We sell conveyors and stands from a catalogue to small packing plants, and they keep asking for something that stacks the cartons at the end of the line. I'd like you to design a four-axis palletizing robot arm, about 200 a year. It has to carry 8 kg, gripper included, out to 1492 mm from the base's axis. Allow for 160 N downward at the tool when it snatches a carton. Cartons run up to 400 by 300 mm and must stay level all the way. Every axis should manage 130°/s, and the base should turn at least 140° each way. Some customers will feed presses with it, so it should come back to the same spot within ±0.1 mm.

It bolts to the stand we already make, with four holes on a 286 mm square, and the tool face is ISO 9409-1-50-4-M6. Vacuum grippers need a 6 mm air line and eight signal wires to plug into somewhere on the arm. There's 220 V and 3.2 kW for it; the control cabinet is a separate job. The halls are dusty with the odd splash, so IP54. Keep it under 160 kg, because customers will set it with a small shop crane. If the power fails, it must hold its load. And if somebody loses the zero and drives an axis into its end at full speed, I want to replace a cheap part and not half the robot.

Building one should cost us no more than €8,000 without the cabinet. We're machine builders with a small machining and assembly shop. There's no money for hard tooling, and only two fitters to put these together.

## Design

**What the arm has to hold**

The worst pose is full reach with the forearm level. I size for 8 kg continuously and 160 N in short peaks. Link masses are estimates until castings are weighed: lower arm 26 kg, forearm with its drive 12, wrist 6.6, crank and rods 4.9.

**Layout and level wrist**

1. **Two equal arms of 600 mm.** J2 stands 170 mm ahead of J1, so the 160 mm shoulder ring clears the 110 mm J1 motor. The tool axis lies 124 mm ahead of the wrist pivot. With the lower arm 85° forward, reach is 170 + 600 × sin 85° + 600 + 124 = 1492 mm.

2. **Rods keep the tool level.** A fifth motor at the wrist would also do it. A drive like J4's weighs 2.8 kg at 1.2 m, 3.4 kg m about J2; crank and rods are 4.9 kg at 0.6 m, 2.9 kg m. Weight hardly decides, but the extra motor, gear, brake and servo channel cost too much. Two parallelograms run from a post on the turntable through a bell crank at the elbow to the wrist.

3. **The forearm stops at 35° above level.** The upper rod's lever about the pivot is 104 × cos 35° − 110 × sin 35° = 22 mm there, and vanishes near 43°. The 160 N load and the wrist's 65 N, some 100 mm out, then pull the rod with (160 × 124 + 65 × 100) / 22 = 1.2 kN. The studs' 9.3 mm relief has 68 mm² of steel, so it sees 18 MPa. A buffer on the crank meets the forearm at 35.5°.

4. **J3's motor sits at the elbow.** Moving its 7.4 kg drive to the shoulder would save 7.4 × 9.81 × 0.6 = 44 N m on J2, but needs another rod, lever and bearings. J2 can carry the weight, so I keep the simpler arm.

**Four drives**

5. **J2: 1.5 kW, 5 N m, 121:1.** Because the wrist stays level, its load acts at the pivot, 1.198 m out. Holding torque is 9.81 × (14.6 × 1.198 + 12 × 0.73 + 4.9 × 0.6 + 26 × 0.3) = 363 N m. The reducer is rated 412. At 81:1 and 80% efficiency the motor would give only 5 × 81 × 0.8 = 324. With 160 N at the tool the need is about 461 N m, against a 1000 N m peak.

6. **J1: 1.2 kW, the same 121:1 reducer.** Estimated inertia at full reach is 52 kg m². Reaching 150°/s in 0.2 s takes 52 × 2.62 / 0.2 = 681 N m; peak is 1000. One reducer type serves both large joints.

7. **J3: 750 W, 81:1.** Under 160 N it needs 96 + 39 + 15 = 150 N m for load, wrist and forearm. It is rated 155, with 460 at peak.

8. **J4: 400 W, 80:1 strain-wave gear.** The largest carton has 8 × (0.4² + 0.3²) / 12 = 0.17 kg m², so 265°/s in 0.2 s takes 4 N m; 34 is rated. Its crossed-roller bearing carries the flange.

Cycloidal reducers on J1 to J3 bring their own main bearings and little backlash, which the ±0.1 mm calls for. Every motor has a brake and an absolute encoder.

**Iron near the floor, aluminium far out**

9. The base is cast iron. Turntable, lower arm, post and crank are ductile iron, which is tough where stops strike and 2.3 times as stiff as aluminium. Forearm and wrist housing are A356: iron would weigh 2.6 times as much, where J2 has only 13% of holding torque to spare.

10. Wrist pivot and crank each turn on two 32005 taper roller bearings. A ground spacer sets the wrist's preload, a shim the crank's.

**Ends of travel that can be repaired**

11. J1 and J2 end on S355 pins with 20 mm necks in polyurethane sleeves. A stalled J1 presses with 1000 / 0.186 = 5.4 kN, about 47 mm above the neck's root: 253 N m, under the 271 at which the neck starts to yield. J2's pin has it harder: at full reach the arm's weight adds to the drive, and (1000 + 363) / 0.096 = 14.2 kN at 31.5 mm above the root gives 447 N m. That is past first yield and close to the 460 at which a neck of minimum strength bends through, so a stalled J2 may already cost a pin. In a crash the neck bends and the pin is changed. J3 ends on a sleeved shoulder screw; J4 is limited in software.

**Getting cables past the joints**

12. J1's motor occupies the axis, so seven leads roll round it in a circular energy chain inside the base. A slip ring would be dearer and isn't needed for ±160°.

13. Two short conduits cross J2 and J3, with the leads inside the lower arm between them. Air and an eight-pole socket end at the elbow box; four tapped seats on the forearm take clips for the gripper's hose and cable. The lead clamp on the wrist has two more ways for them.

**Making 200 a year**

- Large hollow links, post, crank, cable hood and J2 adapter: sand castings, with 2.5 mm of stock on machined faces and draft generally 1 to 3°. Die casting needs hard tooling; milling from solid wastes metal and hours.
- Motor plates, rings, caps, pins and shafts: turned or milled from 6061 or 42CrMo4, the stop pins from S355; bearing and press seats on shafts and sleeve are ground.
- Elbow box, connector plate and trunk bracket: laser-cut steel, bent where needed.
- Rods: steel tube with welded studs, right- and left-hand threads. Both rods are alike.
- Gaskets and chain liner: cut from sheet.
- Bought: motors, reducers, bearings, seals, rod ends, chain, conduits and connectors.

**Assembly and service**

1. Fit stop pin, liner and chain clamp in the base. Screw both large reducers to the turntable, lower it and fasten J1's carrier from below.
2. Fit the J1 and J2 motors, then the lower arm and its cap.
3. Build the forearm with its drive and bearings; screw it to the arm with the crank's axle.
4. Push the J4 drive into the wrist from below and hang the wrist on its shaft.
5. Fit elbow box, crank, post and rods. Set both rods to 600 mm.
6. Lay the cables, close the covers, grease, and zero J1 to J3 with a 5 mm gauge pin.

The connector plate draws 130 mm off on its cable loops for changing the encoder cells.

**Check against the brief**

- 8 kg at 1492 mm: met by geometry and drive torque. The reducers' tilting load is to be confirmed with their supplier.
- 160 N: met by the drives, within peak torque.
- Level cartons: met by geometry, with both rods set to 600 mm. Near 35° the upper rod's lever is only 22 mm, so tilt from play and flex there is to be tested.
- 130°/s: met; 150, 148, 195 and 265°/s.
- Base turn of 140°: met, ±160°.
- ±0.1 mm: to be tested. No encoder sits on a joint's output. J1 may stray by only 0.1 / 1492 rad, 14 arc seconds, so the reducers' lost motion must first be had from their supplier.
- 286 mm square and ISO tool pattern: met.
- Air and eight signals: met, at the elbow.
- 220 V, 3.2 kW: to be tested. Motor ratings add up to 3.85 kW, so the controller must limit simultaneous peaks.
- IP54: to be tested. The wrist shell is open above and drained. The motors stand exposed, so their order must name IP54 or better, which it doesn't yet.
- Under 160 kg: met at the specified 132 kg, to be confirmed when the castings are weighed.
- Holding without power: met. J2's brake holds 8 × 121 = 968 N m against 363, J3's 3.2 × 81 = 259 against about 101.
- Cheap crash repair: partly missed. The end stops of J1 to J3 are made for it, though what J3's screw bears in a crash has still to be worked out, but a full-speed run into the 35.5° buffer can bend the crank or rear rod. Only software holds the forearm at 70° below level; the stops of J2 and J3 would let it run on to 85 + 55 = 140°, but near 100° it strikes the J4 motor, so a stop with a cheap part is needed before that. After a J2 crash the arm may just touch the rear rod, so the rod needs more room or the pin a shorter bend. J4 has no stop, so a lost zero can wind up the gripper's hose. Before release, the crank's buffer needs a cheap part that yields before crank and rear rod do, yet halts the forearm short of 43°. The horn's radius of 100 mm leaves it a stroke of under 100 × 7.5 × π / 180 = 13 mm, for which its force has to be worked out. J4 needs a stop with a cheap part of its own, which ends its travel before the hose pulls tight. A fixed pin and one lug would leave J4 less than 180° each way instead of 360°, so either a trailing stop has to be designed or the buyer has to accept the smaller turn. Its cheap part must stand the drive's 74 N m, yet yield below the 127 that the gear bears for a moment. The model still lacks the buffer's yielding part, the forearm's lower stop and J4's stop.
- 200 a year without hard tooling: the processes chosen need no hard tooling; whether the shop can make 200 is open until its machining hours are added up.
- Two fitters: assembly time is to be tested.
- €8,000: not costed; the parts list has to be priced before release. Rods instead of a fifth drive, sand castings, a shared large reducer and identical rods serve it.

Two limits on use remain: the elbow opens fully only with the lower arm at least 50° forward, and shuts fully only with it at most 15° forward.

design.py (build123d, millimetres) builds the pieces and their assembly, and ends with product, the parts list, where each made piece names the folder of its shop programs. Its other words: bodies: what moves as one, the first standing still; joins: how the copies of a body hold; joints: a tree, each at 0 in the pose drawn; loops: pins that close a linkage; couples: gears, screws, belts and cables; cables: drawn only; order: each copy with the way it comes from, and how far; show: about six seconds of the product at work; stands: false if it is held, hung or bolted down; mounted: what a wall, door or bench holds; in_place: wound, tied or threaded where it sits; yearly: how many are made in a year; spec: the ratings, loads, sizes and flows of such a product; drives: what moves each axis; tools: tool points with their payload; unit: two parts of one bought reducer or screw. Part 1 of 5:

FILE: design.py
"""Four-axis palletizing arm: 8 kg at 1492 mm, its wrist kept level by two parallelograms."""

import math
from bisect import bisect
from functools import cache
from itertools import accumulate
from typing import NamedTuple

from build123d import *


# ---------------------------------------------------------------- Skeleton
SHOULDER = (170, 382)  # J2, ahead of J1 and above the floor
ARM = 600  # lower arm, forearm and both tie rods, pivot to pivot
WRIST_X = 124  # J4, ahead of the wrist pivot
REAR_PIN = (-190, 75)  # of the rear rod, from J2 and from J3
FRONT_PIN = (110, 104)  # of the upper rod, from J3 and from the wrist pivot
REAR_ROD_Y = -115
UPPER_ROD_Y = -78
J1_RANGE = (-160, 160)
J2_RANGE = (-40, 85)
J3_RANGE = (-85, 55)  # the elbow opens to 175 degrees, for the full reach, and shuts to 35
RISE = 35  # of the forearm above level, at most; at 43 the upper parallelogram would fold
OVERRUN = 1  # degrees between a range's end and its buffer

# ---------------------------------------------------------------- Shop sizes
DRAFT = 1.5
STOCK = 2.5  # on cast faces that are machined
LEAD = 0.5  # lead-in chamfers
RAMP = 1.5  # depth of the 30 degree lead-in of a bore that an O-ring enters
SLIP = 0.04  # taken off a spigot
POINT, JIG_POINT = 140, 118  # drill points on mill and lathe, and on the drill press
PITCH = {3: 0.5, 4: 0.7, 5: 0.8, 6: 1, 8: 1.25, 10: 1.5, 12: 1.75}
CLEAR = {3: 3.4, 4: 4.5, 5: 5.5, 6: 6.6, 8: 9, 10: 11}
HEAD = {3: 5.5, 4: 7, 5: 8.5, 6: 10, 8: 13, 10: 16}  # ISO 4762
SINK = {3: 6.5, 4: 8, 5: 10, 6: 11, 8: 15, 10: 18}  # counterbores
SOCKET = {3: 2.5, 4: 3, 5: 4, 6: 5, 8: 6, 10: 8}
CORD = 2  # O-rings
GROOVE = (2.65, 1.5)  # their grooves, width and depth
GASKET, GASKET_BED = 3, 2  # closed-cell foam, and the depth of the rebates that squeeze it by a third


def sin(angle):
    return math.sin(math.radians(angle))


def cos(angle):
    return math.cos(math.radians(angle))


def tan(angle):
    return math.tan(math.radians(angle))


def polar(r, angle):
    return r * cos(angle), r * sin(angle)


def ring(d, count, start=0):
    """Places on a bolt circle."""
    return [polar(d / 2, start + 360 * k / count) for k in range(count)]


def grid(a, b):
    """The corners of a rectangle of a by b."""
    return [(u * a / 2, v * b / 2) for u, v in ((1, 1), (-1, 1), (-1, -1), (1, -1))]


def level(z, out=1, at=(0, 0)):
    """A level face that looks up (1) or down (-1)."""
    return Plane((*at, z), (1, 0, 0), (0, 0, out))


def side(y, out=-1, at=(0, 0)):
    """An upright face that looks right (-1) or left (1); at is its x and z."""
    return Plane((at[0], y, at[1]), (1, 0, 0), (0, out, 0))


def flipped(places):
    """Places as a face that looks left or down has them."""
    return [(u, -v) for u, v in places]


def front(x, out=1, at=(0, 0)):
    """An upright face that looks forward (1) or back (-1); at is its y and z."""
    return Plane((x, *at), (0, out, 0), (out, 0, 0))


# ---------------------------------------------------------------- Features
class Holes(NamedTuple):
    """A pattern of holes in a face. kind: drill, tap (depth is the thread's) or ream. sunk: a counterbore's diameter and depth, or a countersink's diameter."""
    face: Plane
    at: list
    d: float
    depth: float
    kind: str = "drill"
    through: bool = False
    sunk: tuple = ()
    pitch: float = 0
    point: float = POINT

    @property
    def lead(self):
        return self.pitch or PITCH[self.d]

    @property
    def drill_d(self):
        return {"drill": self.d, "ream": self.d - 0.25, "tap": self.kind == "tap" and round((self.d - self.lead) * 20 + 0.01) / 20}[self.kind]

    @property
    def drill_depth(self):
        """To the end of the full diameter."""
        return self.depth + (0.5 if self.through else 3 * self.lead if self.kind == "tap" else 2 if self.kind == "ream" else 0)

    def seats(self, lift=0):
        """Where the screws' heads bear."""
        return [self.face.location * Pos(u, v, lift - (self.sunk[1] if len(self.sunk) == 2 else 0)) for u, v in self.at]


class Seat(NamedTuple):
    """A machined round recess with a lead-in."""
    face: Plane
    d: float
    depth: float
    ramp: bool = False


def outline(corners):
    """A sketch through corners (u, v); a third number rounds that corner."""
    with BuildSketch(mode=Mode.PRIVATE) as sketch:
        Polygon(*[c[:2] for c in corners], align=None)
        for u, v, *r in corners:
            if r:
                fillet(sketch.vertices().sort_by_distance((u, v, 0))[0], r[0])
    return sketch.sketch


def disc(d, *places):
    with BuildSketch(mode=Mode.PRIVATE) as sketch:
        with Locations(*places or [(0, 0)]):
            Circle(d / 2)
    return sketch.sketch


def slab(u0, u1, v0, v1, r=0):
    return outline([(u, v, r) if r else (u, v) for u, v in ((u0, v0), (u1, v0), (u1, v1), (u0, v1))])


def centred(size, r=0, at=(0, 0)):
    return slab(at[0] - size[0] / 2, at[0] + size[0] / 2, at[1] - size[1] / 2, at[1] + size[1] / 2, r)


def sector(r0, r1, half, r):
    """Part of a ring, half degrees to each side of -x, with corners of r."""
    with BuildSketch(mode=Mode.PRIVATE) as sketch:
        Circle(r1)
        Circle(r0, mode=Mode.SUBTRACT)
        Polygon((0, 0), polar(2 * r1, 180 - half), polar(2 * r1, 180 + half), align=None, mode=Mode.INTERSECT)
        fillet(sketch.vertices(), r)
    return sketch.sketch


def pad(sketch, plane, height, edge=0, draft=0, mode=Mode.ADD):
    """Extrudes a sketch from a plane, with draft, and rounds its far edge."""
    with BuildPart(mode=Mode.PRIVATE) as lump:
        for face in sketch.faces():
            extrude(face, amount=height, dir=(0, 0, 1), taper=draft)
        if edge:
            fillet(lump.edges().group_by(Axis.Z)[-1], edge)
    add([solid.moved(plane.location) for solid in lump.solids()], mode=mode)


def rib(sketch, plane, ahead, behind, edge=0, draft=DRAFT):
    """A sketch drawn to both sides of a parting plane."""
    with BuildPart(mode=Mode.PRIVATE) as lump:
        pad(sketch, Plane.XY, ahead, edge, draft)
        pad(sketch.mirror(Plane.XZ), level(0, -1), behind, edge, draft)
    add(lump.part.moved(plane.location))


def spin(profile, plane=Plane.XY, at=((0, 0),), mode=Mode.ADD):
    """Revolves corners (radius, height) about a plane's normal, at each place."""
    with BuildPart(mode=Mode.PRIVATE) as lump:
        revolve(outline(profile).moved(Plane.XZ.location), Axis.Z)
    add([lump.solid().moved(plane.location * Pos(u, v)) for u, v in at], mode=mode)


def boss(d, plane, height, edge, at=((0, 0),), draft=DRAFT, mode=Mode.ADD):
    """A round cast boss, d across at its foot."""
    spin([(0, 0), (d / 2, 0), (d / 2 - height * tan(draft), height, edge)[:3 if edge else 2], (0, height)], plane, at, mode)


def face_off(sketch, plane, height=3 * STOCK):
    """Takes the stock off a face."""
    pad(sketch, plane, height, mode=Mode.SUBTRACT)


def bore(*seats):
    for face, d, depth, ramp in seats:
        wide, deep = (RAMP * tan(30), RAMP) if ramp else (LEAD, LEAD)
        spin([(0, 0), (d / 2 + wide, 0), (d / 2, -deep), (d / 2, -depth), (0, -depth)], face, mode=Mode.SUBTRACT)


def drill(*patterns):
    for h in patterns:
        r, core, end = h.d / 2, h.drill_d / 2, h.drill_depth
        mouth = [(r, 2)] if not h.sunk else [(h.sunk[0] / 2 + 1, 1), (r, r - h.sunk[0] / 2)] if len(h.sunk) == 1 else [(h.sunk[0] / 2, 4), (h.sunk[0] / 2, -h.sunk[1]), (r, -h.sunk[1])]
        foot = [(r, -end), (0, -end)] if h.through else [(r, -h.depth)] * (core < r) + [(core, -h.depth)] * (core < r) + [(core, -end), (0, -end - core / tan(h.point / 2))]
        spin([(0, mouth[0][1]), *mouth, *foot], h.face, h.at, Mode.SUBTRACT)


def blend(part, r, where=lambda edge: True):
    """Fillets the inside corners that the last feature made."""
    fillet([edge for edge in part.edges(Select.NEW) if where(edge)], r)


def hexagon(across):
    with BuildSketch(mode=Mode.PRIVATE) as sketch:
        RegularPolygon(across / 2, 6, major_radius=False)
    return sketch.sketch


def tube(bore_d, d, z0, z1, edge=0):
    """The profile of a ring, its outer corners chamfered."""
    outer = [(d / 2 - edge, z0), (d / 2, z0 + edge), (d / 2, z1 - edge), (d / 2 - edge, z1)] if edge else [(d / 2, z0), (d / 2, z1)]
    return [(bore_d / 2, z0), *outer, (bore_d / 2, z1)]


def turned(profile, *patterns):
    """A piece that is revolved about z, then drilled."""
    with BuildPart() as piece:
        spin(profile)
        drill(*patterns)
    return piece.part


# ---------------------------------------------------------------- Servo motors: the flange's face is z = 0, the shaft points to -z, the plugs sit on +x
class Servo(NamedTuple):
    frame: float
    pilot: float
    pilot_h: float
    pcd: float
    screw: int
    shaft: float
    shaft_l: float
    key: tuple  # width and length, DIN 6885 A
    end_screw: int
    flange: float
    body: float  # to the encoder's cap
    length: float
    notch: float  # of the corners, for the screws
    plugs: tuple  # kind, height and turn of the power plug and of the encoder plug

    @property
    def large(self):
        return self.frame > 100

    @property
    def holes(self):
        return ring(self.pcd, 4, 45)


J1_MOTOR = Servo(110, 95, 5, 130, 8, 19, 55, (6, 32), 6, 12, 148, 207, 16.5, (("large", 60, 90), ("large", 115, 90)))
J2_MOTOR = Servo(130, 110, 5, 145, 8, 22, 55, (6, 32), 6, 12, 110, 168, 25, (("large", 40, 270), ("large", 80, 270)))
J3_MOTOR = Servo(80, 70, 3, 90, 6, 19, 35, (6, 25), 6, 9, 132, 156, 14, (("long", 70, 180), ("flat", 142, 180)))
J4_MOTOR = Servo(60, 50, 3, 70, 4, 14, 30, (5, 20), 5, 8, 155, 186, 10, (("long", 105, 270), ("small", 175, 270)))
ENCODER_CAP, CAP_TONGUE = 62, 34  # the large frames' round cap; the width in which the small frames' cap runs out to its plug
SOCKET_BOSS = (14, 6)  # diameter and height of a motor's socket
PLUGS = {"large": (30, 30, 28), "long": (36, 22, 12), "small": (22, 20, 11), "flat": (22, 34, 8)}  # length, width, height
PLUG_NOSE = 6


def motor_section(m):
    """The body's outline: a square whose corners are notched, or chamfered on the smallest frame."""
    a, b = m.frame / 2, m.frame / 2 - m.notch
    corner = [(a, b, 1.5), (b, b, 3), (b, a, 1.5)] if m.frame > 60 else [(a, b, 2), (b, a, 2)]
    return outline([(u * cos(t) - v * sin(t), u * sin(t) + v * cos(t), r) for t in (0, 90, 180, 270) for u, v, r in corner])


def motor_inside(m):
    """Radius of the stator's seat, of the air gap, of the bearings' seats and of their journals; start and end of the room."""
    return round(0.41 * m.frame), round(0.23 * m.frame), round(0.2 * m.frame + 2), m.shaft / 2 + 1.5, m.flange + 4, m.body - 14


@cache
def make_motor_frame(m):
    seat, _, bearing, journal, z0, z1 = motor_inside(m)
    a = m.frame / 2
    with BuildPart() as frame:
        pad(slab(-a, a, -a, a, round(0.1 * m.frame)), Plane.XY, m.flange)
        spin(tube(0, m.pilot - SLIP, -m.pilot_h, 1, LEAD))
        if m.large:
            pad(motor_section(m), Plane.XY, m.body, 1)
            pad(slab(-a + 2, a - 2, -a + 2, a - 2, 8), level(m.body - m.flange), m.flange - 1, 1)  # rear end shield
            spin([(0, m.body), (ENCODER_CAP / 2, m.body), (ENCODER_CAP / 2, m.length, 3), (0, m.length)])
        else:
            pad(motor_section(m), Plane.XY, m.body - 1, 1)
            pad(disc(m.frame - 6), level(m.body - 1), 2)  # seam of the cap
            pad(motor_section(m), level(m.body + 1), m.length - m.body - 5, 1)
            spin([(0, m.length - 5), (a - 2, m.length - 5), (a - 2, m.length - 3), (a - 5, m.length), (0, m.length)])
            half = CAP_TONGUE / 2
            pad(outline([(-half - 2, m.length - 6), (half + 2, m.length - 6), (half + 2, m.length - 2), (half, m.length), (-half, m.length), (-half - 2, m.length - 2)]), front(0), a)
        pad(disc(HEAD[m.screw] + 0.6, *m.holes), level(m.flange), m.length, mode=Mode.SUBTRACT)  # the screws' ways
        drill(Holes(level(m.flange), m.holes, CLEAR[m.screw], m.flange, through=True))
        cap = min(ENCODER_CAP / 2, seat) - 3
        spin([(0, -m.pilot_h), (journal + 0.5, -m.pilot_h), (journal + 0.5, z0 - 10), (bearing, z0 - 10), (bearing, z0), (seat, z0), (seat, z1), (bearing, z1), (bearing, z1 + 10),
              (journal + 2, z1 + 10), (journal + 2, m.body + 3), (cap, m.body + 3), (cap, m.length - 6), (0, m.length - 6)], mode=Mode.SUBTRACT)
        for _, z, _ in m.plugs:
            pad(disc(SOCKET_BOSS[0]), front(a - 1, 1, (0, z)), SOCKET_BOSS[1] + 1)
    return frame.part


@cache
def make_motor_stator(m):
    seat, gap, _, _, z0, z1 = motor_inside(m)
    end = z0 + 0.68 * (z1 - z0)
    return turned([(gap + 3, z0 + 1, 2), (seat - 4, z0 + 1, 2), (seat - 4, z0 + 9), (seat, z0 + 9), (seat, end - 8), (seat - 4, end - 8), (seat - 4, end, 2), (gap + 3, end, 2), (gap + 3, end - 8), (gap, end - 8), (gap, z0 + 9), (gap + 3, z0 + 9)])


@cache
def make_motor_brake(m):  # spring-applied: magnet, armature, friction disc and end plate
    seat, _, _, journal, z0, z1 = motor_inside(m)
    z, r = z1 - 0.28 * (z1 - z0), seat - 3
    return turned([(journal + 2.5, z), (r, z), (r, z + 2), (r - 4, z + 2), (r - 4, z + 5), (r, z + 5), (r, z + 8), (r - 1, z + 8), (r - 1, z + 8.5), (r, z + 8.5), (r, z1), (journal + 2.5, z1)])


@cache
def make_motor_encoder(m):
    r, z = min(ENCODER_CAP / 2, motor_inside(m)[0]) - 5, m.body + 3
    return turned([(4.2, z), (r, z), (r, z + 8), (r - 2, z + 8), (r - 2, z + 11), (r, z + 11), (r, z + 12.6), (0, z + 12.6), (0, z + 10), (4.2, z + 10)])


@cache
def make_motor_bearing(m):
    _, _, r, journal, _, _ = motor_inside(m)
    return turned(race(journal + 0.04, r, 10))


def race(r0, r1, width):
    """The profile of a sealed bearing, its shields a little below its rings."""
    a, b = r0 + (r1 - r0) / 4, r1 - (r1 - r0) / 4
    return [(r0, 0), (a, 0), (a, 0.6), (b, 0.6), (b, 0), (r1, 0), (r1, width), (b, width), (b, width - 0.6), (a, width - 0.6), (a, width), (r0, width)]


def key_place(m):
    """The key lies on the floor of its keyway, on +x, 2 from the shaft's end."""
    return Plane((m.shaft / 2 - m.key[0] / 2 - 0.5, 0, -m.shaft_l + 2 + m.key[1] / 2), (0, 0, 1), (1, 0, 0))


def key_outline(m):
    with BuildSketch(mode=Mode.PRIVATE) as sketch:
        SlotOverall(m.key[1], m.key[0])
    return sketch.sketch


def shaft_end(m):
    return Holes(level(-m.shaft_l, -1), [(0, 0)], m.end_screw, 3 * m.end_screw, "tap")


@cache
def make_motor_rotor(m):
    _, gap, _, journal, z0, z1 = motor_inside(m)
    r, end = m.shaft / 2 - 0.01, z0 + 0.68 * (z1 - z0) - 8
    with BuildPart() as rotor:
        spin([(0, -m.shaft_l), (r - LEAD, -m.shaft_l), (r, LEAD - m.shaft_l), (r, -m.pilot_h), (journal, -m.pilot_h), (journal, z0 + 0.05), (journal + 2, z0 + 0.05), (journal + 2, z0 + 9), (gap - 0.6, z0 + 9), (gap - 0.6, end),
              (journal + 2, end), (journal + 2, z1 - 0.05), (journal, z1 - 0.05), (journal, z1 + 10), (4, z1 + 10), (4, m.body + 12), (0, m.body + 12)])
        pad(key_outline(m), key_place(m), m.key[0], mode=Mode.SUBTRACT)
        drill(shaft_end(m))
    return rotor.part


@cache
def make_key(m):
    with BuildPart() as key:
        pad(key_outline(m), Plane.XY, m.key[0])
    return key.part


def cut_keyway(m, z0, z1):
    pad(slab(0, m.shaft / 2 + m.key[0] / 2 - 0.2, -m.key[0] / 2 - 0.01, m.key[0] / 2 + 0.01), level(z0), z1 - z0, mode=Mode.SUBTRACT)


@cache
def make_plug(kind):
    """An angled, keyed plug that stands on z = 0 over its socket; its lead leaves along +x."""
    length, width, height = PLUGS[kind]
    with BuildPart() as plug:
        pad(slab(-length / 2, length / 2, -width / 2, width / 2, 4), Plane.XY, height, 3)
        pad(disc(min(height - 2, 16)), front(0, 1, (0, height / 2)), length / 2 + PLUG_NOSE)
        pad(disc(SOCKET_BOSS[0]), Plane.XY, SOCKET_BOSS[1], mode=Mode.SUBTRACT)
    return plug.part


def plug_places(m):
    return [Plane((m.frame / 2, 0, z), (0, sin(turn), cos(turn)), (1, 0, 0)).location for _, z, turn in m.plugs]


# ---------------------------------------------------------------- Cycloidal reducers: the output face is z = 0, the motor lies toward +z
class Cycloid(NamedTuple):
    spigot: float
    d: float
    seat: float  # the face of the case's flange that is screwed down
    pilot: float
    top: float
    pcd: float
    screw: int
    out_pcd: float
    out_screw: int
    out_angles: tuple
    dowel: int
    motor_z: float

    @property
    def case_holes(self):
        return ring(self.pcd, 16, 360 / 32)

    @property
    def out_holes(self):
        return [polar(self.out_pcd / 2, a) for a in self.out_angles]

    @property
    def dowel_hole(self):
        return [(self.out_pcd / 2, 0)]

    @property
    def gears(self):
        """The spur gears' underside."""
        return self.top + 5


LARGE = Cycloid(100, 159, 28, 126, 56, 145, 6, 76, 10, (30, 60, 90, 150, 180, 210, 270, 300, 330), 8, 145)  # J1 and J2
SMALL = Cycloid(80, 133, 26, 104, 52, 121, 5, 54, 8, (30, 90, 150, 210, 270, 330), 6, 129)  # J3
CASE_Z = 6  # the case stands back from the output face
SPIGOT_H = 4
RACE = (8, 10)  # section of the main bearings
PINION = 16  # pitch diameter of the input gear
HUB_GAP = 2  # between an input gear's hub and its motor's pilot
CARRIER_BORE, CARRIER_O_RING = 12, 18  # the grease passes through the carrier's middle; an O-ring seals its mouth
SEAL_W, LIP_GRIP = 7, 1.8  # of an output seal, on its diameter
SLEEVES = {19: (35, 52), 22: (40, 62)}  # by motor shaft: the input gear's sleeve, and the outside of its seal


def case_screws(c):
    return Holes(level(CASE_Z, -1), c.case_holes, CLEAR[c.screw], c.seat - CASE_Z, through=True, sunk=(HEAD[c.screw] + 0.5, c.screw + 1))


def carrier_threads(c):
    return Holes(level(0, -1), c.out_holes, c.out_screw, 2 * c.out_screw, "tap")


def groove(d, z, out=1):
    """Corners of a face groove at height z for an O-ring of bore d, from its inner wall to its outer."""
    r = d / 2 - 0.25
    return [(r, z), (r, z - out * GROOVE[1]), (r + GROOVE[0], z - out * GROOVE[1]), (r + GROOVE[0], z)]


def bearing_heights(c):
    return CASE_Z + SEAL_W + 2, c.top - RACE[1]


@cache
def make_reducer_case(c):  # its ring pins are drawn as a smooth band
    r, p, inner = c.d / 2, (c.pilot - SLIP) / 2, c.spigot / 2 + RACE[0]
    low, high = bearing_heights(c)
    return turned([(inner, CASE_Z), (r - 1, CASE_Z), (r, CASE_Z + 1), (r, c.seat - 1), (r - 1, c.seat), *groove(c.pilot + CORD, c.seat)[::-1], (p, c.seat), (p, c.top - 1), (p - 1, c.top),
                   (inner, c.top), (inner, high), (inner - 4, high), (inner - 4, low + RACE[1]), (inner, low + RACE[1])], case_screws(c))


@cache
def make_reducer_carrier(c):  # with its three crankshafts and their spur gears; the cycloid discs are drawn as a smooth drum
    r, (low, high) = (c.spigot - SLIP) / 2, bearing_heights(c)
    gear = (c.pilot / 2 - 9 - PINION / 2) / 2
    with BuildPart() as carrier:
        spin([(CARRIER_BORE / 2, 0), *groove(CARRIER_O_RING, 0, -1), (r - LEAD, 0), (r, LEAD), (r, low + RACE[1] + 0.05), (r + 3.5, low + RACE[1] + 0.05), (r + 3.5, high - 0.05), (r, high - 0.05), (r, c.top + 2), (12, c.top + 2), (12, 24), (CARRIER_BORE / 2, 24)])
        spin([(0, -3), (8, -3), (8, 0), (gear, 0), (gear, 7), (gear - 3, 7), (gear - 4, 6), (9, 6), (9, 7), (7.5, 7), (7.5, 8), (5.5, 8), (5.5, 10), (0, 10)], level(c.gears), ring(2 * gear + PINION + 0.6, 3))
        drill(carrier_threads(c), Holes(level(0, -1), c.dowel_hole, c.dowel, 10, "ream", sunk=(c.dowel + 2,)))
    return carrier.part


@cache
def make_main_bearing(c):
    return turned(race(c.spigot / 2 + 0.02, c.spigot / 2 + RACE[0], RACE[1]))


@cache
def make_input_gear(c, m):  # comes with the reducer, bored for the motor; its teeth are drawn as their pitch cylinder
    end, r = c.motor_z - m.shaft_l, SLEEVES[m.shaft][0] / 2
    hole, z, top = CLEAR[m.end_screw] / 2, c.gears - 1, c.motor_z - m.pilot_h - HUB_GAP
    with BuildPart() as gear:
        spin([(hole, z), (PINION / 2 - LEAD, z), (PINION / 2, z + LEAD), (PINION / 2, z + 14), (r - 2, end - 8), (r, end - 4), (r, top), (m.shaft / 2 + LEAD, top), (m.shaft / 2, top - LEAD), (m.shaft / 2, end), (hole, end)])
        cut_keyway(m, end + 1, top)
    return gear.part


@cache
def make_lip_seal(d, outer):
    """DIN 3760 A: the air side lies on z = 0."""
    r, h, w = d / 2, (outer - d) / 2, SEAL_W
    shell = [(0.93, 0), (1, 0.1), (1, 0.9), (0.93, 1), (0.76, 1), (0.72, 0.95), (0.72, 0.28)]
    lip = [(0.3, 0.28), (0.25, 0.42), (0.3, 0.56), (0.4, 0.62), (0.4, 0.72), (0.3, 0.78), (0.36, 0.88), (0.3, 0.95), (0.23, 0.95), (0, 0.72), (0.205, 0.28), (0.22, 0)]
    return turned([(r + a * h, b * w) for a, b in shell] + [(r + a * w, b * w) for a, b in lip])


# ---------------------------------------------------------------- Strain-wave unit, size 20: its flange's seat is z = 0, the output looks down
WAVE_D, WAVE_FLANGE = 93, 9
WAVE_BODY, WAVE_BODY_H = 73, 17
WAVE_PILOT, WAVE_PILOT_H = 56, 5
WAVE_OUT, WAVE_OUT_Z = 52, -22
WAVE_TEETH = 50.8  # pitch diameter
WAVE_HOLES = ring(82, 8, 22.5)
WAVE_THREADS = Holes(level(WAVE_OUT_Z, -1), ring(32, 8, 22.5), 6, 9, "tap", through=True)
WAVE_MOTOR_Z, WAVE_WEB = 30, 2
WAVE_TOP = WAVE_FLANGE + WAVE_PILOT_H


def make_circular_spline():  # with the outer ring of the crossed-roller bearing
    r, p, out = (WAVE_BODY - SLIP) / 2, (WAVE_PILOT - SLIP) / 2, WAVE_OUT / 2 + 0.03
    return turned([(out, -WAVE_BODY_H), (r - LEAD, -WAVE_BODY_H), (r, LEAD - WAVE_BODY_H), (r, 0), (WAVE_D / 2, 0), (WAVE_D / 2, WAVE_FLANGE), (p, WAVE_FLANGE), (p, WAVE_TOP - LEAD), (p - LEAD, WAVE_TOP),
                   (WAVE_TEETH / 2 + 0.1, WAVE_TOP), (WAVE_TEETH / 2 + 0.1, 5), (out + 1, 5), (out + 1, -9), (out, -9), (out, -10), (out + 3, -13), (out, -16)],
                  Holes(level(WAVE_FLANGE), WAVE_HOLES, CLEAR[5], WAVE_FLANGE, through=True))


def make_flexspline():  # the cup, on the bearing's inner ring
    r, cup = (WAVE_OUT - SLIP) / 2, WAVE_TEETH / 2 - 0.2
    return turned([(0, WAVE_OUT_Z), (r - LEAD, WAVE_OUT_Z), (r, WAVE_OUT_Z + LEAD), (r, -16), (r + 3, -13), (r, -10), (r, -9.5), (16, -9.5), (16, -9), (cup - 2, -9), (cup, -7), (cup, WAVE_TOP - 1), (cup - 0.9, WAVE_TOP - 1),
                   (cup - 0.9, -6.5), (cup - 2.5, -8.2), (9, -8.2), (9, -12), (0, -12)], WAVE_THREADS)


def make_wave_generator():  # its thin bearing is drawn round
    r, bore_r, top = WAVE_TEETH / 2 - 1.2, J4_MOTOR.shaft / 2, WAVE_MOTOR_Z - J4_MOTOR.pilot_h - HUB_GAP
    with BuildPart() as plug:
        spin([(bore_r, 0), (CLEAR[5] / 2, 0), (CLEAR[5] / 2, -WAVE_WEB), (11, -WAVE_WEB), (11, 5.5), (r, 5.5), (r, 12.5), (r - 1.5, 12.5), (r - 1.5, 9), (r - 4.5, 9), (r - 4.5, 12.5), (11.5, 12.5), (11.5, top), (bore_r, top)])
        pad(disc(3.4, *ring(2 * r - 6, 23)), level(9), 2.5, 1.2)  # balls
        cut_keyway(J4_MOTOR, 0.5, top)
    return plug.part


# ---------------------------------------------------------------- Taper roller bearing 32005: the outer ring's back is z = 0
TAPER_BORE, TAPER_D, TAPER_T, TAPER_CUP = 25, 47, 15, 11.5
TAPER_ROLLERS = 19
TAPER_ANGLE, TAPER_LEAN, TAPER_APEX, TAPER_S = 16, 14, -65.2, 74.4
TAPER_SEAT = TAPER_D - 0.03  # P7
TAPER_SEAL = 30  # lip seals 30 x 47 x 7 close the bearings' bores


@cache
def make_taper_cup():
    r0, r1 = (0.06 + (z - TAPER_APEX) * tan(TAPER_ANGLE) for z in (0, TAPER_CUP))
    return turned([(r0, 0), (TAPER_D / 2, 0, 0.6), (TAPER_D / 2, TAPER_CUP), (r1, TAPER_CUP)])


@cache
def make_taper_cone():
    half, long, low, high = TAPER_ANGLE - TAPER_LEAN, 0.68 * TAPER_T, 0.13 * TAPER_T, 0.81 * TAPER_T
    r0, r1 = (0.2 + (z - TAPER_APEX) * tan(TAPER_LEAN - half) for z in (low, high))
    with BuildPart() as cone:
        spin([(TAPER_BORE / 2, 0), (r0 + 0.6, 0), (r0 + 0.6, low), (r0, low), (r1, high), (r1 + 1.6, high), (r1 + 1.6, TAPER_T), (TAPER_BORE / 2, TAPER_T, 0.6)])
        with Locations(*[Rot(0, 0, 360 * k / TAPER_ROLLERS) * Pos(0, 0, TAPER_APEX) * Rot(0, TAPER_LEAN, 0) * Pos(0, 0, TAPER_S) for k in range(TAPER_ROLLERS)]):
            Cone((TAPER_S - long / 2) * tan(half), (TAPER_S + long / 2) * tan(half), long)
    return cone.part


# ---------------------------------------------------------------- Female rod end M12: the ball's bore runs along y, the shank points to -z
PIN_D = 12
BALL_D, BALL_W = 22.23, 16
EYE_D, EYE_W = 30, 12
SHANK_D, SHANK_L, SHANK_THREAD = 17.5, 50, 22
SHANK_HEX = (19, 6.5)


@cache
def make_rod_end():
    with BuildPart() as body:
        spin([(0, 0), (EYE_D / 2, 0, 1.8), (EYE_D / 2, EYE_W, 1.8), (0, EYE_W)], side(EYE_W / 2))
        spin(tube(0, SHANK_D, -SHANK_L, -13, 1))
        pad(hexagon(SHANK_HEX[0]), level(-SHANK_L), SHANK_HEX[1])
        pad(disc(PIN_D), level(-SHANK_L), SHANK_THREAD, mode=Mode.SUBTRACT)
        Sphere(BALL_D / 2 + 0.03, mode=Mode.SUBTRACT)
    return body.part


@cache
def make_rod_end_ball():
    with BuildPart() as ball:
        Sphere(BALL_D / 2)
        Box(BALL_D + 1, BALL_W, BALL_D + 1, mode=Mode.INTERSECT)
        pad(disc(PIN_D), side(BALL_W), 2 * BALL_W, mode=Mode.SUBTRACT)
    return ball.part


# ---------------------------------------------------------------- Screws, nuts and other standard parts
@cache
def make_cap_screw(d, length):  # ISO 4762
    r, tip = HEAD[d] / 2, min(0.12 * d, 0.6)
    with BuildPart() as screw:
        spin([(0, -length), (d / 2 - tip, -length), (d / 2, tip - length), (d / 2, 0), (r, 0), (r, 0.9 * d), (0.9 * r, d), (0, d)])
        pad(hexagon(SOCKET[d]), level(d, -1), 0.55 * d, mode=Mode.SUBTRACT)
    return screw.part


@cache
def make_flat_screw(d, length):  # ISO 10642
    with BuildPart() as screw:
        spin([(0, -length), (0.4 * d, -length), (d / 2, 0.1 * d - length), (d / 2, -0.62 * d), (1.12 * d, 0), (0, 0)])
        pad(hexagon({3: 2, 4: 2.5, 5: 3, 6: 4, 8: 5}[d]), level(0, -1), 0.44 * d, mode=Mode.SUBTRACT)
    return screw.part


@cache
def make_nut(d, across, height):
    r = across / 2 / cos(30)
    with BuildPart() as nut:
        spin(tube(d, 2 * r + 0.2, 0, height, min(r - across / 2, height / 4)))
        pad(hexagon(across), Plane.XY, height, mode=Mode.INTERSECT)
    return nut.part


@cache
def make_nyloc_nut():  # ISO 7040 M10
    with BuildPart() as nut:
        add(make_nut(10, 16, 8.4))
        spin([(5, 8.4), (7.5, 8.4), (7.5, 10.3), (6.4, 11.4), (5, 11.4)])
    return nut.part


@cache
def make_ring(bore_d, d, height, edge=0):
    """Washers, dowels and sleeves."""
    return turned(tube(bore_d, d, 0, height, edge))


@cache
def make_o_ring(bore_d):
    with BuildPart() as o_ring:
        Torus((bore_d + CORD) / 2, CORD / 2)
    return o_ring.part


GREASE_PLUG = (10, 1, 8)  # DIN 906 M10 x 1: diameter, pitch, length


@cache
def make_grease_plug():
    with BuildPart() as plug:
        spin(tube(0, GREASE_PLUG[0], -GREASE_PLUG[2], 0, 0.6))
        pad(hexagon(5), level(0, -1), 4, mode=Mode.SUBTRACT)
    return plug.part


# The stop of J3 is a polyurethane sleeve on a shoulder screw. The lugs meet the sleeve alone, and pass under the screw's head
STOP_PIN, STOP_HEAD = (16, 12, 18), (24, 11)  # shoulder screw ISO 7379: its shoulder, its thread and the thread's length; its head
STOP_SUNK = 20  # the shoulder stands so deep in a bored seat, which takes the bending off the thread
STOP_SLEEVE, STOP_SLEEVE_L, STOP_BOSS = 36, 40, 36
ZERO_PIN = 5  # a gauge pin through two reamed holes sets the zero of J1, J2 and J3


def make_stop_screw():  # the shoulder's end is z = 0
    (d, thread, reach), (head, high), length = STOP_PIN, STOP_HEAD, STOP_SLEEVE_L + STOP_SUNK
    r, top = (d - SLIP) / 2, length + high
    with BuildPart() as screw:
        spin([(0, -reach), (thread / 2 - 1, -reach), (thread / 2, 1 - reach), (thread / 2, 0), (r, 0), (r, length), (head / 2, length), (head / 2, top - 1), (head / 2 - 1, top), (0, top)])
        pad(hexagon(8), level(top, -1), 6, mode=Mode.SUBTRACT)
    return screw.part


def make_stop_sleeve():
    return make_ring(STOP_PIN[0], STOP_SLEEVE, STOP_SLEEVE_L)


def stop_seat(face):
    return Seat(face, STOP_PIN[0], STOP_SUNK)


def stop_thread(seat):
    return Holes(seat.face.offset(-seat.depth), [(0, 0)], STOP_PIN[1], STOP_PIN[2] + 3, "tap")


def stop_lug(angle, way, sleeve, r0, foot, r1, tip, root):
    """A ring of r0 and its buttressed lug, tip and root thick, blended with a radius of foot; the lug's face lies where a sleeve that stands at angle touches it, going that way round."""
    a = sleeve / 2
    toe, heel = [(math.sqrt(r0 ** 2 - v ** 2), v) for v in (a, a + root)]
    with BuildSketch(mode=Mode.PRIVATE) as lug:
        Circle(r0)
        add(outline([(u, way * v, *r) for u, v, *r in ((0, a), (r1, a, 2), (r1, a + tip, 4), heel)][::way]))
        fillet([lug.vertices().sort_by_distance((u, way * v, 0))[0] for u, v in (toe, heel)], foot)
    return lug.sketch.rotate(Axis.Z, angle)


def in_lug(angle, way, r, behind):
    """The place of a zeroing hole, so far behind the middle of the stop that touches its lug."""
    return r * cos(angle) - way * behind * sin(angle), r * sin(angle) + way * behind * cos(angle)


class StopPin(NamedTuple):
    """The stop of J1 or J2: a pin of ductile steel in a thin polyurethane sleeve
     In a crash at full speed, load and reach the neck bends, at about 600 Nm, which takes the energy and limits the force on seat and lug; the pin is then changed."""
    sunk: float  # to the end of its thread
    sleeve: float

    @property
    def top(self):
        return NECK_R + self.sleeve + NECK_FLATS[1]


J1_STOP_PIN, J2_STOP_PIN = StopPin(46, 55), StopPin(32, 40)
NECK, NECK_R, NECK_FLATS = 20, 3, (17, 8)
NECK_SLEEVE = (19, 28)  # stretched on
PIN_FOOT, PIN_FOOT_PITCH, PIN_FOOT_RELIEF, PIN_COLLAR, PIN_BOSS = 30, 1.5, (27.7, 3), (35, 3), 58


def stop_pin_profile(p):
    """Its collar lies flush with z = 0."""
    r, (relief, wide), (collar, high) = PIN_FOOT / 2, PIN_FOOT_RELIEF, PIN_COLLAR
    return [(0, -p.sunk), (r - 1.2, -p.sunk), (r, 1.2 - p.sunk), (r, -high - wide), (relief / 2, -high - wide), (relief / 2, -high), (collar / 2, -high), (collar / 2, -LEAD), (collar / 2 - LEAD, 0),
            (NECK / 2, 0, NECK_R), (NECK / 2, p.top - 1), (NECK / 2 - 1, p.top), (0, p.top)]


def stop_pin(p):
    with BuildPart() as pin:
        spin(stop_pin_profile(p))
        cut_flats(NECK_FLATS[0], 2, p.top - NECK_FLATS[1], p.top)
    return pin.part


def make_j1_stop_pin():
    return stop_pin(J1_STOP_PIN)


def make_j2_stop_pin():
    return stop_pin(J2_STOP_PIN)


def stop_pin_seat(face, p):
    return Holes(face, [(0, 0)], PIN_FOOT, p.sunk + 3, "tap", sunk=(PIN_COLLAR[0] + 1, PIN_COLLAR[1]), pitch=PIN_FOOT_PITCH, point=180)


def eye_threads(z, *places):
    """For three M8 eye bolts, which lift the robot with its lower arm leaning back and its elbow shut."""
    return Holes(level(z), places, 8, 13, "tap")


V_RING = (300, 8)  # V-ring VL-300, drawn stretched onto its seat: bore and width, 270 and 10.5 when free


def make_v_ring():  # its back is z = 0, its lip points to -z
    r, w = V_RING[0] / 2 - 0.2, V_RING[1]
    return turned([(r, 0), (r + 6.5, 0), (r + 6.5, -3), (r + 2, -4.5), (r + 8, 0.6 - w), (r + 7.6, -0.4 - w), (r + 6, -0.4 - w), (r, -6)])


# ---------------------------------------------------------------- Conduit fittings: the face that seats is z = 0, the thread points to -z
CONDUIT = 28.5  # corrugated, NW 23, bore 22.6
FITTING, FITTING_PITCH, FITTING_THREAD = 32, 1.5, 10  # M32 x 1.5
FITTING_HEX, FITTING_FOOT, FITTING_BORE = (36, 6), 8, 24
FITTING_SOCKET = (37, 22)  # a ring of claws in it locks into the conduit's corrugations
KNEE, KNEE_R = 45, 40  # an elbow swivels on its thread, and turns toward -x by this angle, round this radius
LOCK_NUT = (36, 5)
THREE_WAYS = list(zip((10, 8, 6), ring(12, 3)))  # a rubber insert in the thread's bore grips and seals the leads
INSERT_GRIP = 0.8


def socket_floor(knee):
    """Where the conduit ends in a fitting."""
    return Plane((KNEE_R * (cos(knee) - 1), 0, FITTING_FOOT + KNEE_R * sin(knee)), (cos(knee), 0, sin(knee)), (-sin(knee), 0, cos(knee)))


@cache
def make_conduit_fitting(knee):  # its claws are drawn as one rib
    r, way, seat, long = FITTING_SOCKET[0] / 2, FITTING_BORE / 2, CONDUIT / 2 + 0.1, FITTING_SOCKET[1]
    with BuildPart() as fitting:
        pad(hexagon(FITTING_HEX[0]) - disc(FITTING_BORE), Plane.XY, FITTING_HEX[1])
        spin(tube(FITTING_BORE, FITTING, -FITTING_THREAD, FITTING_FOOT))
        if knee:
            revolve((disc(FITTING) - disc(FITTING_BORE)).moved(Pos(0, 0, FITTING_FOOT)), Axis((-KNEE_R, 0, FITTING_FOOT), (0, -1, 0)), knee)
        spin([(way, 0), (FITTING / 2, 0), (r - 1, 1.5), (r - 1, long - 9), (r, long - 9), (r, long - 1), (r - 1, long), (seat, long), (seat, long - 3), (seat - 0.5, long - 6), (seat, long - 6), (seat, 2), (way, 2)], socket_floor(knee))
    return fitting.part


@cache
def make_lead_insert():
    with BuildPart() as insert:
        spin(tube(0, FITTING_BORE + INSERT_GRIP, 0, FITTING_THREAD, LEAD))
        for hole, at in THREE_WAYS:
            pad(disc(hole, at), Plane.XY, FITTING_THREAD, mode=Mode.SUBTRACT)
    return insert.part


TIE, TIE_Z, TIE_WIRE = (4.8, 1.2), 17, 3  # a cable tie's width and thickness, its place on a fitting's socket, and the wire that it holds there


@cache
def make_cable_tie():  # drawn tight, with the wire on +x
    (wide, t), r = TIE, FITTING_SOCKET[0] / 2 - 0.05
    with BuildSketch(mode=Mode.PRIVATE) as held:
        Polygon((0, 0), polar(r, -27), (r + TIE_WIRE, -1), (r + TIE_WIRE, 1), polar(r, 27), align=None)
        Circle(r)
    with BuildPart() as tie:
        pad(offset(held.sketch, t, mode=Mode.PRIVATE) + slab(-r - 5, -r - 0.5, -3, 3, 1) - held.sketch, level(-wide / 2), wide)
    return tie.part


# ---------------------------------------------------------------- Base
PLATE, PLATE_TOP, PLATE_CORNER = 336, 22, 26
RELIEF = (128, 4)  # between the corner pads: width and height
ANCHORS = 286
DRUM_R, DRUM_TOP, DRUM_WALL = 166, 212, 9
DRUM_FOOT = DRUM_R + (DRUM_TOP - PLATE_TOP) * tan(1)
FLOOR_Z = 16
RIM_R = 150  # the rim widens inward, for the V-ring's lip
RIB_T, RIB_OFFSET, RIB_TOP, RIB_END, RIB_BLEND = 9, 32.5, 88, 200, 3  # two at each corner, beside the diagonal
BOX_X, BOX_W, BOX_TOP, BOX_WALL = -252, 220, 172, 8
BOX_MID = (PLATE_TOP + BOX_TOP) / 2
BOX_OPENING = (184, 110)
BOX_RIM = 14
REBATE = (BOX_OPENING[0] + 10, BOX_OPENING[1] + 10, GASKET_BED)  # for the gasket
EARTH_BOSS, EARTH_BOSS_X, EARTH_BOSS_AT = 12, -224, (80, 141)  # in the box
J1_Z = 145  # the J1 reducer's output face
PEDESTAL_R, PEDESTAL_WALL, PEDESTAL_WEB = (84, 72), 10, 20
J1_STOP, J1_STOP_DEEP = (-186, 0), 60  # the stop pin's place on the box, and the depth of the boss under it
LINTEL = (-200, -152, 24)  # a beam under the box's roof, which holds that boss upright: from x, to x, depth
LUG = (189, 36, 196)  # the turntable's stop lug: its front, half its width, its underside
GAUGE_HOLE = (179, 30)  # in that lug, to the left of the shoulder's web, with 85 of room above it
J1_ZERO = 150  # turned so far, the lug has that hole over one in the base
BASE_EYE, EYE_BOSS = (-222, 45), 22
EYE_RIB = (BASE_EYE[0] - EYE_BOSS / 2, LINTEL[0] + EYE_BOSS / 2, 22)  # the box's eye boss runs on into the lintel, which feeds it as it freezes: from x, to x, depth
BULKHEAD = 12  # thread of the unions and of the tool's socket, M12 x 1
GROMMET, GREASE_TUBE_Z = 12, 85  # the J1 grease tube passes the pedestal's wall

ANCHOR_HOLES = Holes(level(0, -1), grid(ANCHORS, ANCHORS), 15.5, PLATE_TOP, through=True)
BASE_SEAT = Seat(level(J1_Z + SPIGOT_H), LARGE.spigot, SPIGOT_H)
BASE_CARRIER_HOLES = Holes(level(J1_Z - PEDESTAL_WEB, -1), LARGE.out_holes, CLEAR[10], PEDESTAL_WEB, through=True, sunk=(SINK[10], 2))
BASE_DOWEL = Holes(level(J1_Z), LARGE.dowel_hole, LARGE.dowel, 11, "ream")
BASE_STOP = stop_pin_seat(level(BOX_TOP, 1, J1_STOP), J1_STOP_PIN)
BASE_ZERO_HOLE = Holes(level(LUG[2] - 3).rotated((0, 0, J1_ZERO)), [GAUGE_HOLE], ZERO_PIN, 8, "ream")
BASE_EYE_THREAD = eye_threads(BOX_TOP, BASE_EYE)
BASE_GREASE_THREAD = Holes(BASE_CARRIER_HOLES.face, [(0, 0)], BULKHEAD, PEDESTAL_WEB, "tap", through=True, sunk=(22, 1), pitch=1)  # grease goes in under the J1 reducer, and out above it
BASE_GROMMET_HOLE = Holes(front(-78, -1, (0, GREASE_TUBE_Z)), [(0, 0)], GROMMET, 12, through=True)
BASE_EARTH_THREAD = Holes(front(EARTH_BOSS_X, -1, EARTH_BOSS_AT), [(0, 0)], 4, 7, "tap", point=JIG_POINT)
HOOD_R, HOOD_HALF, HOOD_Z = (100, 154), 34, 238
HOOD_MID = sum(HOOD_R) / 2
LOOP_MID, CLAMP_SCREWS = 122, 41  # the harness loops round J1 at this radius, from a clamp on the floor to one under the turntable

FIXED_CLAMP, MOVING_CLAMP = 150, 116  # their angles; the connector box gives the way to both


def clamp_holes(angle):
    return [polar(LOOP_MID + way * CLAMP_SCREWS / 2, angle) for way in (-1, 1)]


BASE_CLAMP_THREADS = Holes(level(FLOOR_Z), clamp_holes(FIXED_CLAMP), 5, 8, "tap", point=JIG_POINT)  # blind, over bosses under the floor
PANEL_SCREWS = [(u, v) for u in (-100, -34, 34, 100) for v in (-66, 66)]
BASE_PANEL_THREADS = Holes(front(BOX_X, -1, (0, BOX_MID)), PANEL_SCREWS, 5, 9, "tap")


def gusset(root, end, lean, foot, top, t):
    """An upright rib along x, with draft; its rounded edge leans back from end by lean."""
    with BuildPart(mode=Mode.PRIVATE) as web:
        spread = (top - foot) * tan(DRAFT) / 2
        pad(outline([(-t / 2 - spread, foot - 4), (t / 2 + spread, foot - 4), (t / 2 - spread, top), (spread - t / 2, top)]), front(root), end - root)
        split(bisect_by=Plane((end, 0, foot - 1), z_dir=(top - foot, 0, -lean)), keep=Keep.BOTTOM)
        fillet(web.edges().filter_by(lambda edge: 0.2 < abs(edge.tangent_at().X) < 0.9), t / 3)
    return web.part


@cache
def base_skin():
    half, top = PLATE / 2, DRUM_TOP + STOCK
    plate = slab(-half, half, -half, half, PLATE_CORNER)
    corner_rib = gusset(DRUM_R - 12, RIB_END, DRUM_R - 6 - RIB_END, PLATE_TOP, RIB_TOP + 10, RIB_T)
    with BuildPart() as base:
        spin([(0, PLATE_TOP - 5), (PLATE, PLATE_TOP - 5), (PLATE, PLATE_TOP), (DRUM_FOOT, PLATE_TOP, 5), (DRUM_R, top), (0, top)])
        add([corner_rib.moved(Rot(0, 0, turn) * Pos(0, way * RIB_OFFSET)) for turn in (45, 135, 225, 315) for way in (-1, 1)])
        blend(base, RIB_BLEND)
        pad(plate, level(PLATE_TOP), top, mode=Mode.INTERSECT)
        pad(plate, level(PLATE_TOP, -1), PLATE_TOP + STOCK, draft=DRAFT)
        for turn in (0, 90):
            pad(outline([(-RELIEF[0] / 2 - 3, -STOCK - 1), (RELIEF[0] / 2 + 3, -STOCK - 1), (RELIEF[0] / 2, RELIEF[1]), (-RELIEF[0] / 2, RELIEF[1])]), Plane((*polar(-PLATE, turn), 0), (*polar(1, turn + 90), 0), (*polar(1, turn), 0)), 2 * PLATE, mode=Mode.SUBTRACT)
        boss(2 * DRUM_R - 20, level(-STOCK - 1), STOCK + 1 + RELIEF[1], 0, draft=20, mode=Mode.SUBTRACT)
        boss(18, level(RELIEF[1] + 1, -1), RELIEF[1], 1, flipped(BASE_CLAMP_THREADS.at), 20)
        rise = BOX_TOP - PLATE_TOP
        pad(slab(BOX_X - STOCK - rise * tan(1), -100, -BOX_W / 2 - rise * tan(1) / 2, BOX_W / 2 + rise * tan(1) / 2, 7), level(PLATE_TOP), rise, 4, 1)
        rise = BASE_ZERO_HOLE.face.origin.Z - BOX_TOP + 1
        pad(centred((28, 18), 8, (GAUGE_HOLE[0] - 5, GAUGE_HOLE[1])), BASE_ZERO_HOLE.face.offset(-rise), rise, 1, 3)
    return base.part


@cache
def base_rooms():
    """The ring-shaped room of the cable loop with the connector box, and the room under the pedestal."""
    top, deck = DRUM_TOP + STOCK, J1_Z + SPIGOT_H + STOCK
    with BuildPart() as upper:
        spin([(0, deck), (PEDESTAL_R[1], deck), (PEDESTAL_R[0], FLOOR_Z, 6), (DRUM_FOOT - DRUM_WALL, FLOOR_Z, 6), (DRUM_R - DRUM_WALL, top - 20, 6), (RIM_R, top - 12, 3), (RIM_R, top), (0, top)])
        half = BOX_W / 2 - BOX_WALL
        pad(slab(-half, half, PLATE_TOP + BOX_WALL, BOX_TOP - BOX_WALL, 6), front(-100, -1), -100 - BOX_X - BOX_RIM, 4)
        pad(slab(-BOX_OPENING[0] / 2, BOX_OPENING[0] / 2, -BOX_OPENING[1] / 2, BOX_OPENING[1] / 2, 8), front(BOX_X + BOX_RIM + 1, -1, (0, BOX_MID)), BOX_RIM + 10)
        boss(PIN_BOSS + 2, level(BOX_TOP, -1, J1_STOP), J1_STOP_DEEP, 5, mode=Mode.SUBTRACT)
        pad(slab(*LINTEL[:2], -BOX_W / 2, BOX_W / 2), level(BOX_TOP, -1), LINTEL[2], 4, DRAFT, Mode.SUBTRACT)
        pad(slab(*EYE_RIB[:2], -EYE_BOSS / 2, EYE_BOSS / 2, 10), level(BOX_TOP, -1, (0, BASE_EYE[1])), EYE_RIB[2], 3, DRAFT, Mode.SUBTRACT)
        blend(upper, 2)
        pad(slab(EARTH_BOSS_AT[0] - 10, BOX_W / 2, EARTH_BOSS_AT[1] - 10, BOX_TOP, 4), front(EARTH_BOSS_X + 4), 14, 3, mode=Mode.SUBTRACT)
        boss(EARTH_BOSS, BASE_EARTH_THREAD.face.offset(-5), 5 + STOCK, 0, mode=Mode.SUBTRACT)
    with BuildPart() as lower:
        spin([(0, RELIEF[1]), (PEDESTAL_R[0] - PEDESTAL_WALL + 1, RELIEF[1]), (PEDESTAL_R[1] - PEDESTAL_WALL + 2, J1_Z - PEDESTAL_WEB, 6), (0, J1_Z - PEDESTAL_WEB)])
    return upper.part, lower.part


def make_base():
    with BuildPart() as base:
        add(base_skin())
        add(base_rooms(), mode=Mode.SUBTRACT)
        face_off(slab(-PLATE, PLATE, -PLATE, PLATE), level(0, -1))
        face_off(disc(2 * DRUM_R + 10), level(DRUM_TOP))
        face_off(disc(2 * PEDESTAL_R[0]), BASE_SEAT.face)
        face_off(disc(EARTH_BOSS + 2), BASE_EARTH_THREAD.face)
        face_off(slab(-BOX_W, BOX_W, -BOX_TOP, BOX_TOP), BASE_PANEL_THREADS.face)
        face_off(centred(REBATE, 8), BASE_PANEL_THREADS.face.offset(-REBATE[2]))
        bore(BASE_SEAT)
        drill(ANCHOR_HOLES, BASE_CARRIER_HOLES, BASE_DOWEL, BASE_STOP, BASE_ZERO_HOLE, BASE_EYE_THREAD, BASE_GREASE_THREAD, BASE_GROMMET_HOLE, BASE_CLAMP_THREADS, BASE_PANEL_THREADS, BASE_EARTH_THREAD)
    return base.part


# ---------------------------------------------------------------- Turntable
DISC_R, DISC_Z, DISC_TOP = 167, DRUM_TOP + 2, 232
V_GROOVE = (V_RING[0], V_RING[0] + 20, DRUM_TOP + V_RING[1])  # for the V-ring: its diameters and its floor
HUB_R, HUB_Z = 82, J1_Z + LARGE.seat
CONE_R, DECK_R, DECK_Z = 98, 68, 262
THROAT = 60
LUG_TOP, LUG_PILLAR = 230, (12, 176)  # the pillar from the lug to the shoulder's web: its width and the middle of its rounded front
LUG_EARS = 180 - J1_RANGE[1] - OVERRUN  # their flanks meet the stop pin near its tip, when it stands at this angle
CAM_HOLES = [(GAUGE_HOLE[0], way * 16) for way in (-1, 1)]  # tapped from below, for the cam of a zone switch
STEP_X, STEP_H = -72, 3
SLOT_R, SLOT_HALF = (106, 143), 28  # for the cables
HOOD_REBATE = (HOOD_R[0] + 0.5, HOOD_R[1] - 0.5, HOOD_HALF, 9)  # for the hood's gasket: radii, half angle, corners
HOOD_SCREWS = [polar(r, 180 + way * (HOOD_HALF + a)) for r, a in ((110, 4.2), (146, 3.2)) for way in (-1, 1)]
POST = (SHOULDER[0] + REAR_PIN[0], -83)
POST_FOOT, POST_SCREWS, POST_DOWELS = (78, 52, 13), grid(60, 34), [(-30, 0), (30, 0)]
POST_PILLAR, POST_WEB = 18, (73, 30)
RING_R, RING_Y = 80, (-30, 25)
J2_Y = RING_Y[0] - LARGE.seat  # the J2 reducer's output face
RING_WALL, RING_THROAT = 10, 76  # its back wall
GUSSET_X, GUSSET_T, GUSSET_Y, GUSSET_TOP = 93, 10, (-122, -60), 325
STOP_LUG, STOP_LUG_Y, STOP_LUG_BLEND = (105, 20, 42), (-29, -5), 9  # on the shoulder ring: outer radius, thickness at tip and root; from y, to y
J2_STOP_R, J2_STOP_ANGLE = 96, 78  # of the stop on the lower arm
J2_LUGS = [(J2_STOP_ANGLE - J2_RANGE[1] - OVERRUN, -1), (J2_STOP_ANGLE - J2_RANGE[0] + OVERRUN, 1)]
J2_ZERO = in_lug(*J2_LUGS[1], 86, 29)
TABLE_EYES = [(58, -110), (58, 110)]
BRACKET, BRACKET_FOOT = (-30, 122, DISC_TOP + 2), (34, 40)  # of the trunk: the heel of its upright; its foot
BRACKET_SCREWS = [(20, -11), (20, 11)]
PLATE_SCREWS = ring(76, 4)

TABLE_J1_SEAT = Seat(level(HUB_Z, -1), LARGE.pilot, LARGE.top - LARGE.seat + 2)
TABLE_J1_THREADS = Holes(TABLE_J1_SEAT.face, LARGE.case_holes, LARGE.screw, 13, "tap")
TABLE_THROAT = Seat(level(DECK_Z), THROAT, 22)
TABLE_PLATE_THREADS = Holes(level(DECK_Z), PLATE_SCREWS, 6, 12, "tap")
TABLE_POST_THREADS = Holes(level(DECK_Z, 1, POST), POST_SCREWS, 6, 14, "tap")
TABLE_POST_DOWELS = Holes(level(DECK_Z, 1, POST), POST_DOWELS, 6, 9, "ream")
TABLE_HOOD_THREADS = Holes(level(HOOD_Z), HOOD_SCREWS, 5, 11, "tap")
TABLE_SPARE_THREADS = Holes(level(DISC_TOP), [(TABLE_EYES[0][0], -139)], 6, 6, "tap")
TABLE_EYE_THREADS = eye_threads(DISC_TOP, *TABLE_EYES)
TABLE_BRACKET_THREADS = Holes(level(BRACKET[2], 1, BRACKET[:2]), BRACKET_SCREWS, 6, 12, "tap")
TABLE_CLAMP_THREADS = Holes(level(DISC_Z, -1), flipped(clamp_holes(MOVING_CLAMP)), 5, 12.5, "tap")
TABLE_GAUGE_HOLE = Holes(level(LUG[2], -1), flipped([GAUGE_HOLE]), ZERO_PIN, LUG_TOP - LUG[2], "ream", through=True)
TABLE_CAM_THREADS = Holes(TABLE_GAUGE_HOLE.face, CAM_HOLES, 6, 12, "tap")
TABLE_CAM_HOLES = Holes(TABLE_GAUGE_HOLE.face, CAM_HOLES, TABLE_CAM_THREADS.drill_d, TABLE_GAUGE_HOLE.depth, through=True)
TABLE_ZERO_HOLE = Holes(side(STOP_LUG_Y[0], -1, SHOULDER), [J2_ZERO], ZERO_PIN, STOP_LUG_Y[1] - STOP_LUG_Y[0], "ream", through=True)
TABLE_J2_SEAT = Seat(side(RING_Y[0], -1, SHOULDER), LARGE.pilot, LARGE.top - LARGE.seat + 2)
TABLE_J2_THREADS = Holes(TABLE_J2_SEAT.face, LARGE.case_holes, LARGE.screw, 13, "tap")
TABLE_J2_THROAT = Seat(side(RING_Y[1], 1, SHOULDER), RING_THROAT, RING_WALL + 1)
TABLE_MOTOR_THREADS = Holes(TABLE_J2_THROAT.face, J2_MOTOR.holes, J2_MOTOR.screw, 18, "tap")


def grease_port(mouth, way, depth, passage=6):
    """A tapped port and its passage to the gears."""
    face = Plane(mouth, z_dir=way)
    return Holes(face, [(0, 0)], GREASE_PLUG[0], 11, "tap", pitch=GREASE_PLUG[1], point=JIG_POINT), Holes(face, [(0, 0)], passage, depth, through=True)


TABLE_PORTS = [grease_port((*polar(83, 70), 247), (*polar(1, 70), 1), 42),  # the outlet of J1
               grease_port((SHOULDER[0] + RING_R * cos(157.5), 8, SHOULDER[1] + RING_R * sin(157.5)), (cos(157.5), 0, sin(157.5)), 26)]  # the inlet of J2


def shoulder_lugs():
    """Each has its face blended into the ring, and a buttress behind it."""
    (r1, tip, root), a = STOP_LUG, NECK_SLEEVE[1] / 2
    corners = [(RING_R - 0.5, 0), (RING_R - 1.5, a, STOP_LUG_BLEND), (r1, a, 2), (r1, a + tip, 4), (math.sqrt((RING_R - 2) ** 2 - (a + root) ** 2), a + root)]
    return [outline([(u, way * v, *r) for u, v, *r in corners][::way]).rotate(Axis.Z, angle) for angle, way in J2_LUGS]
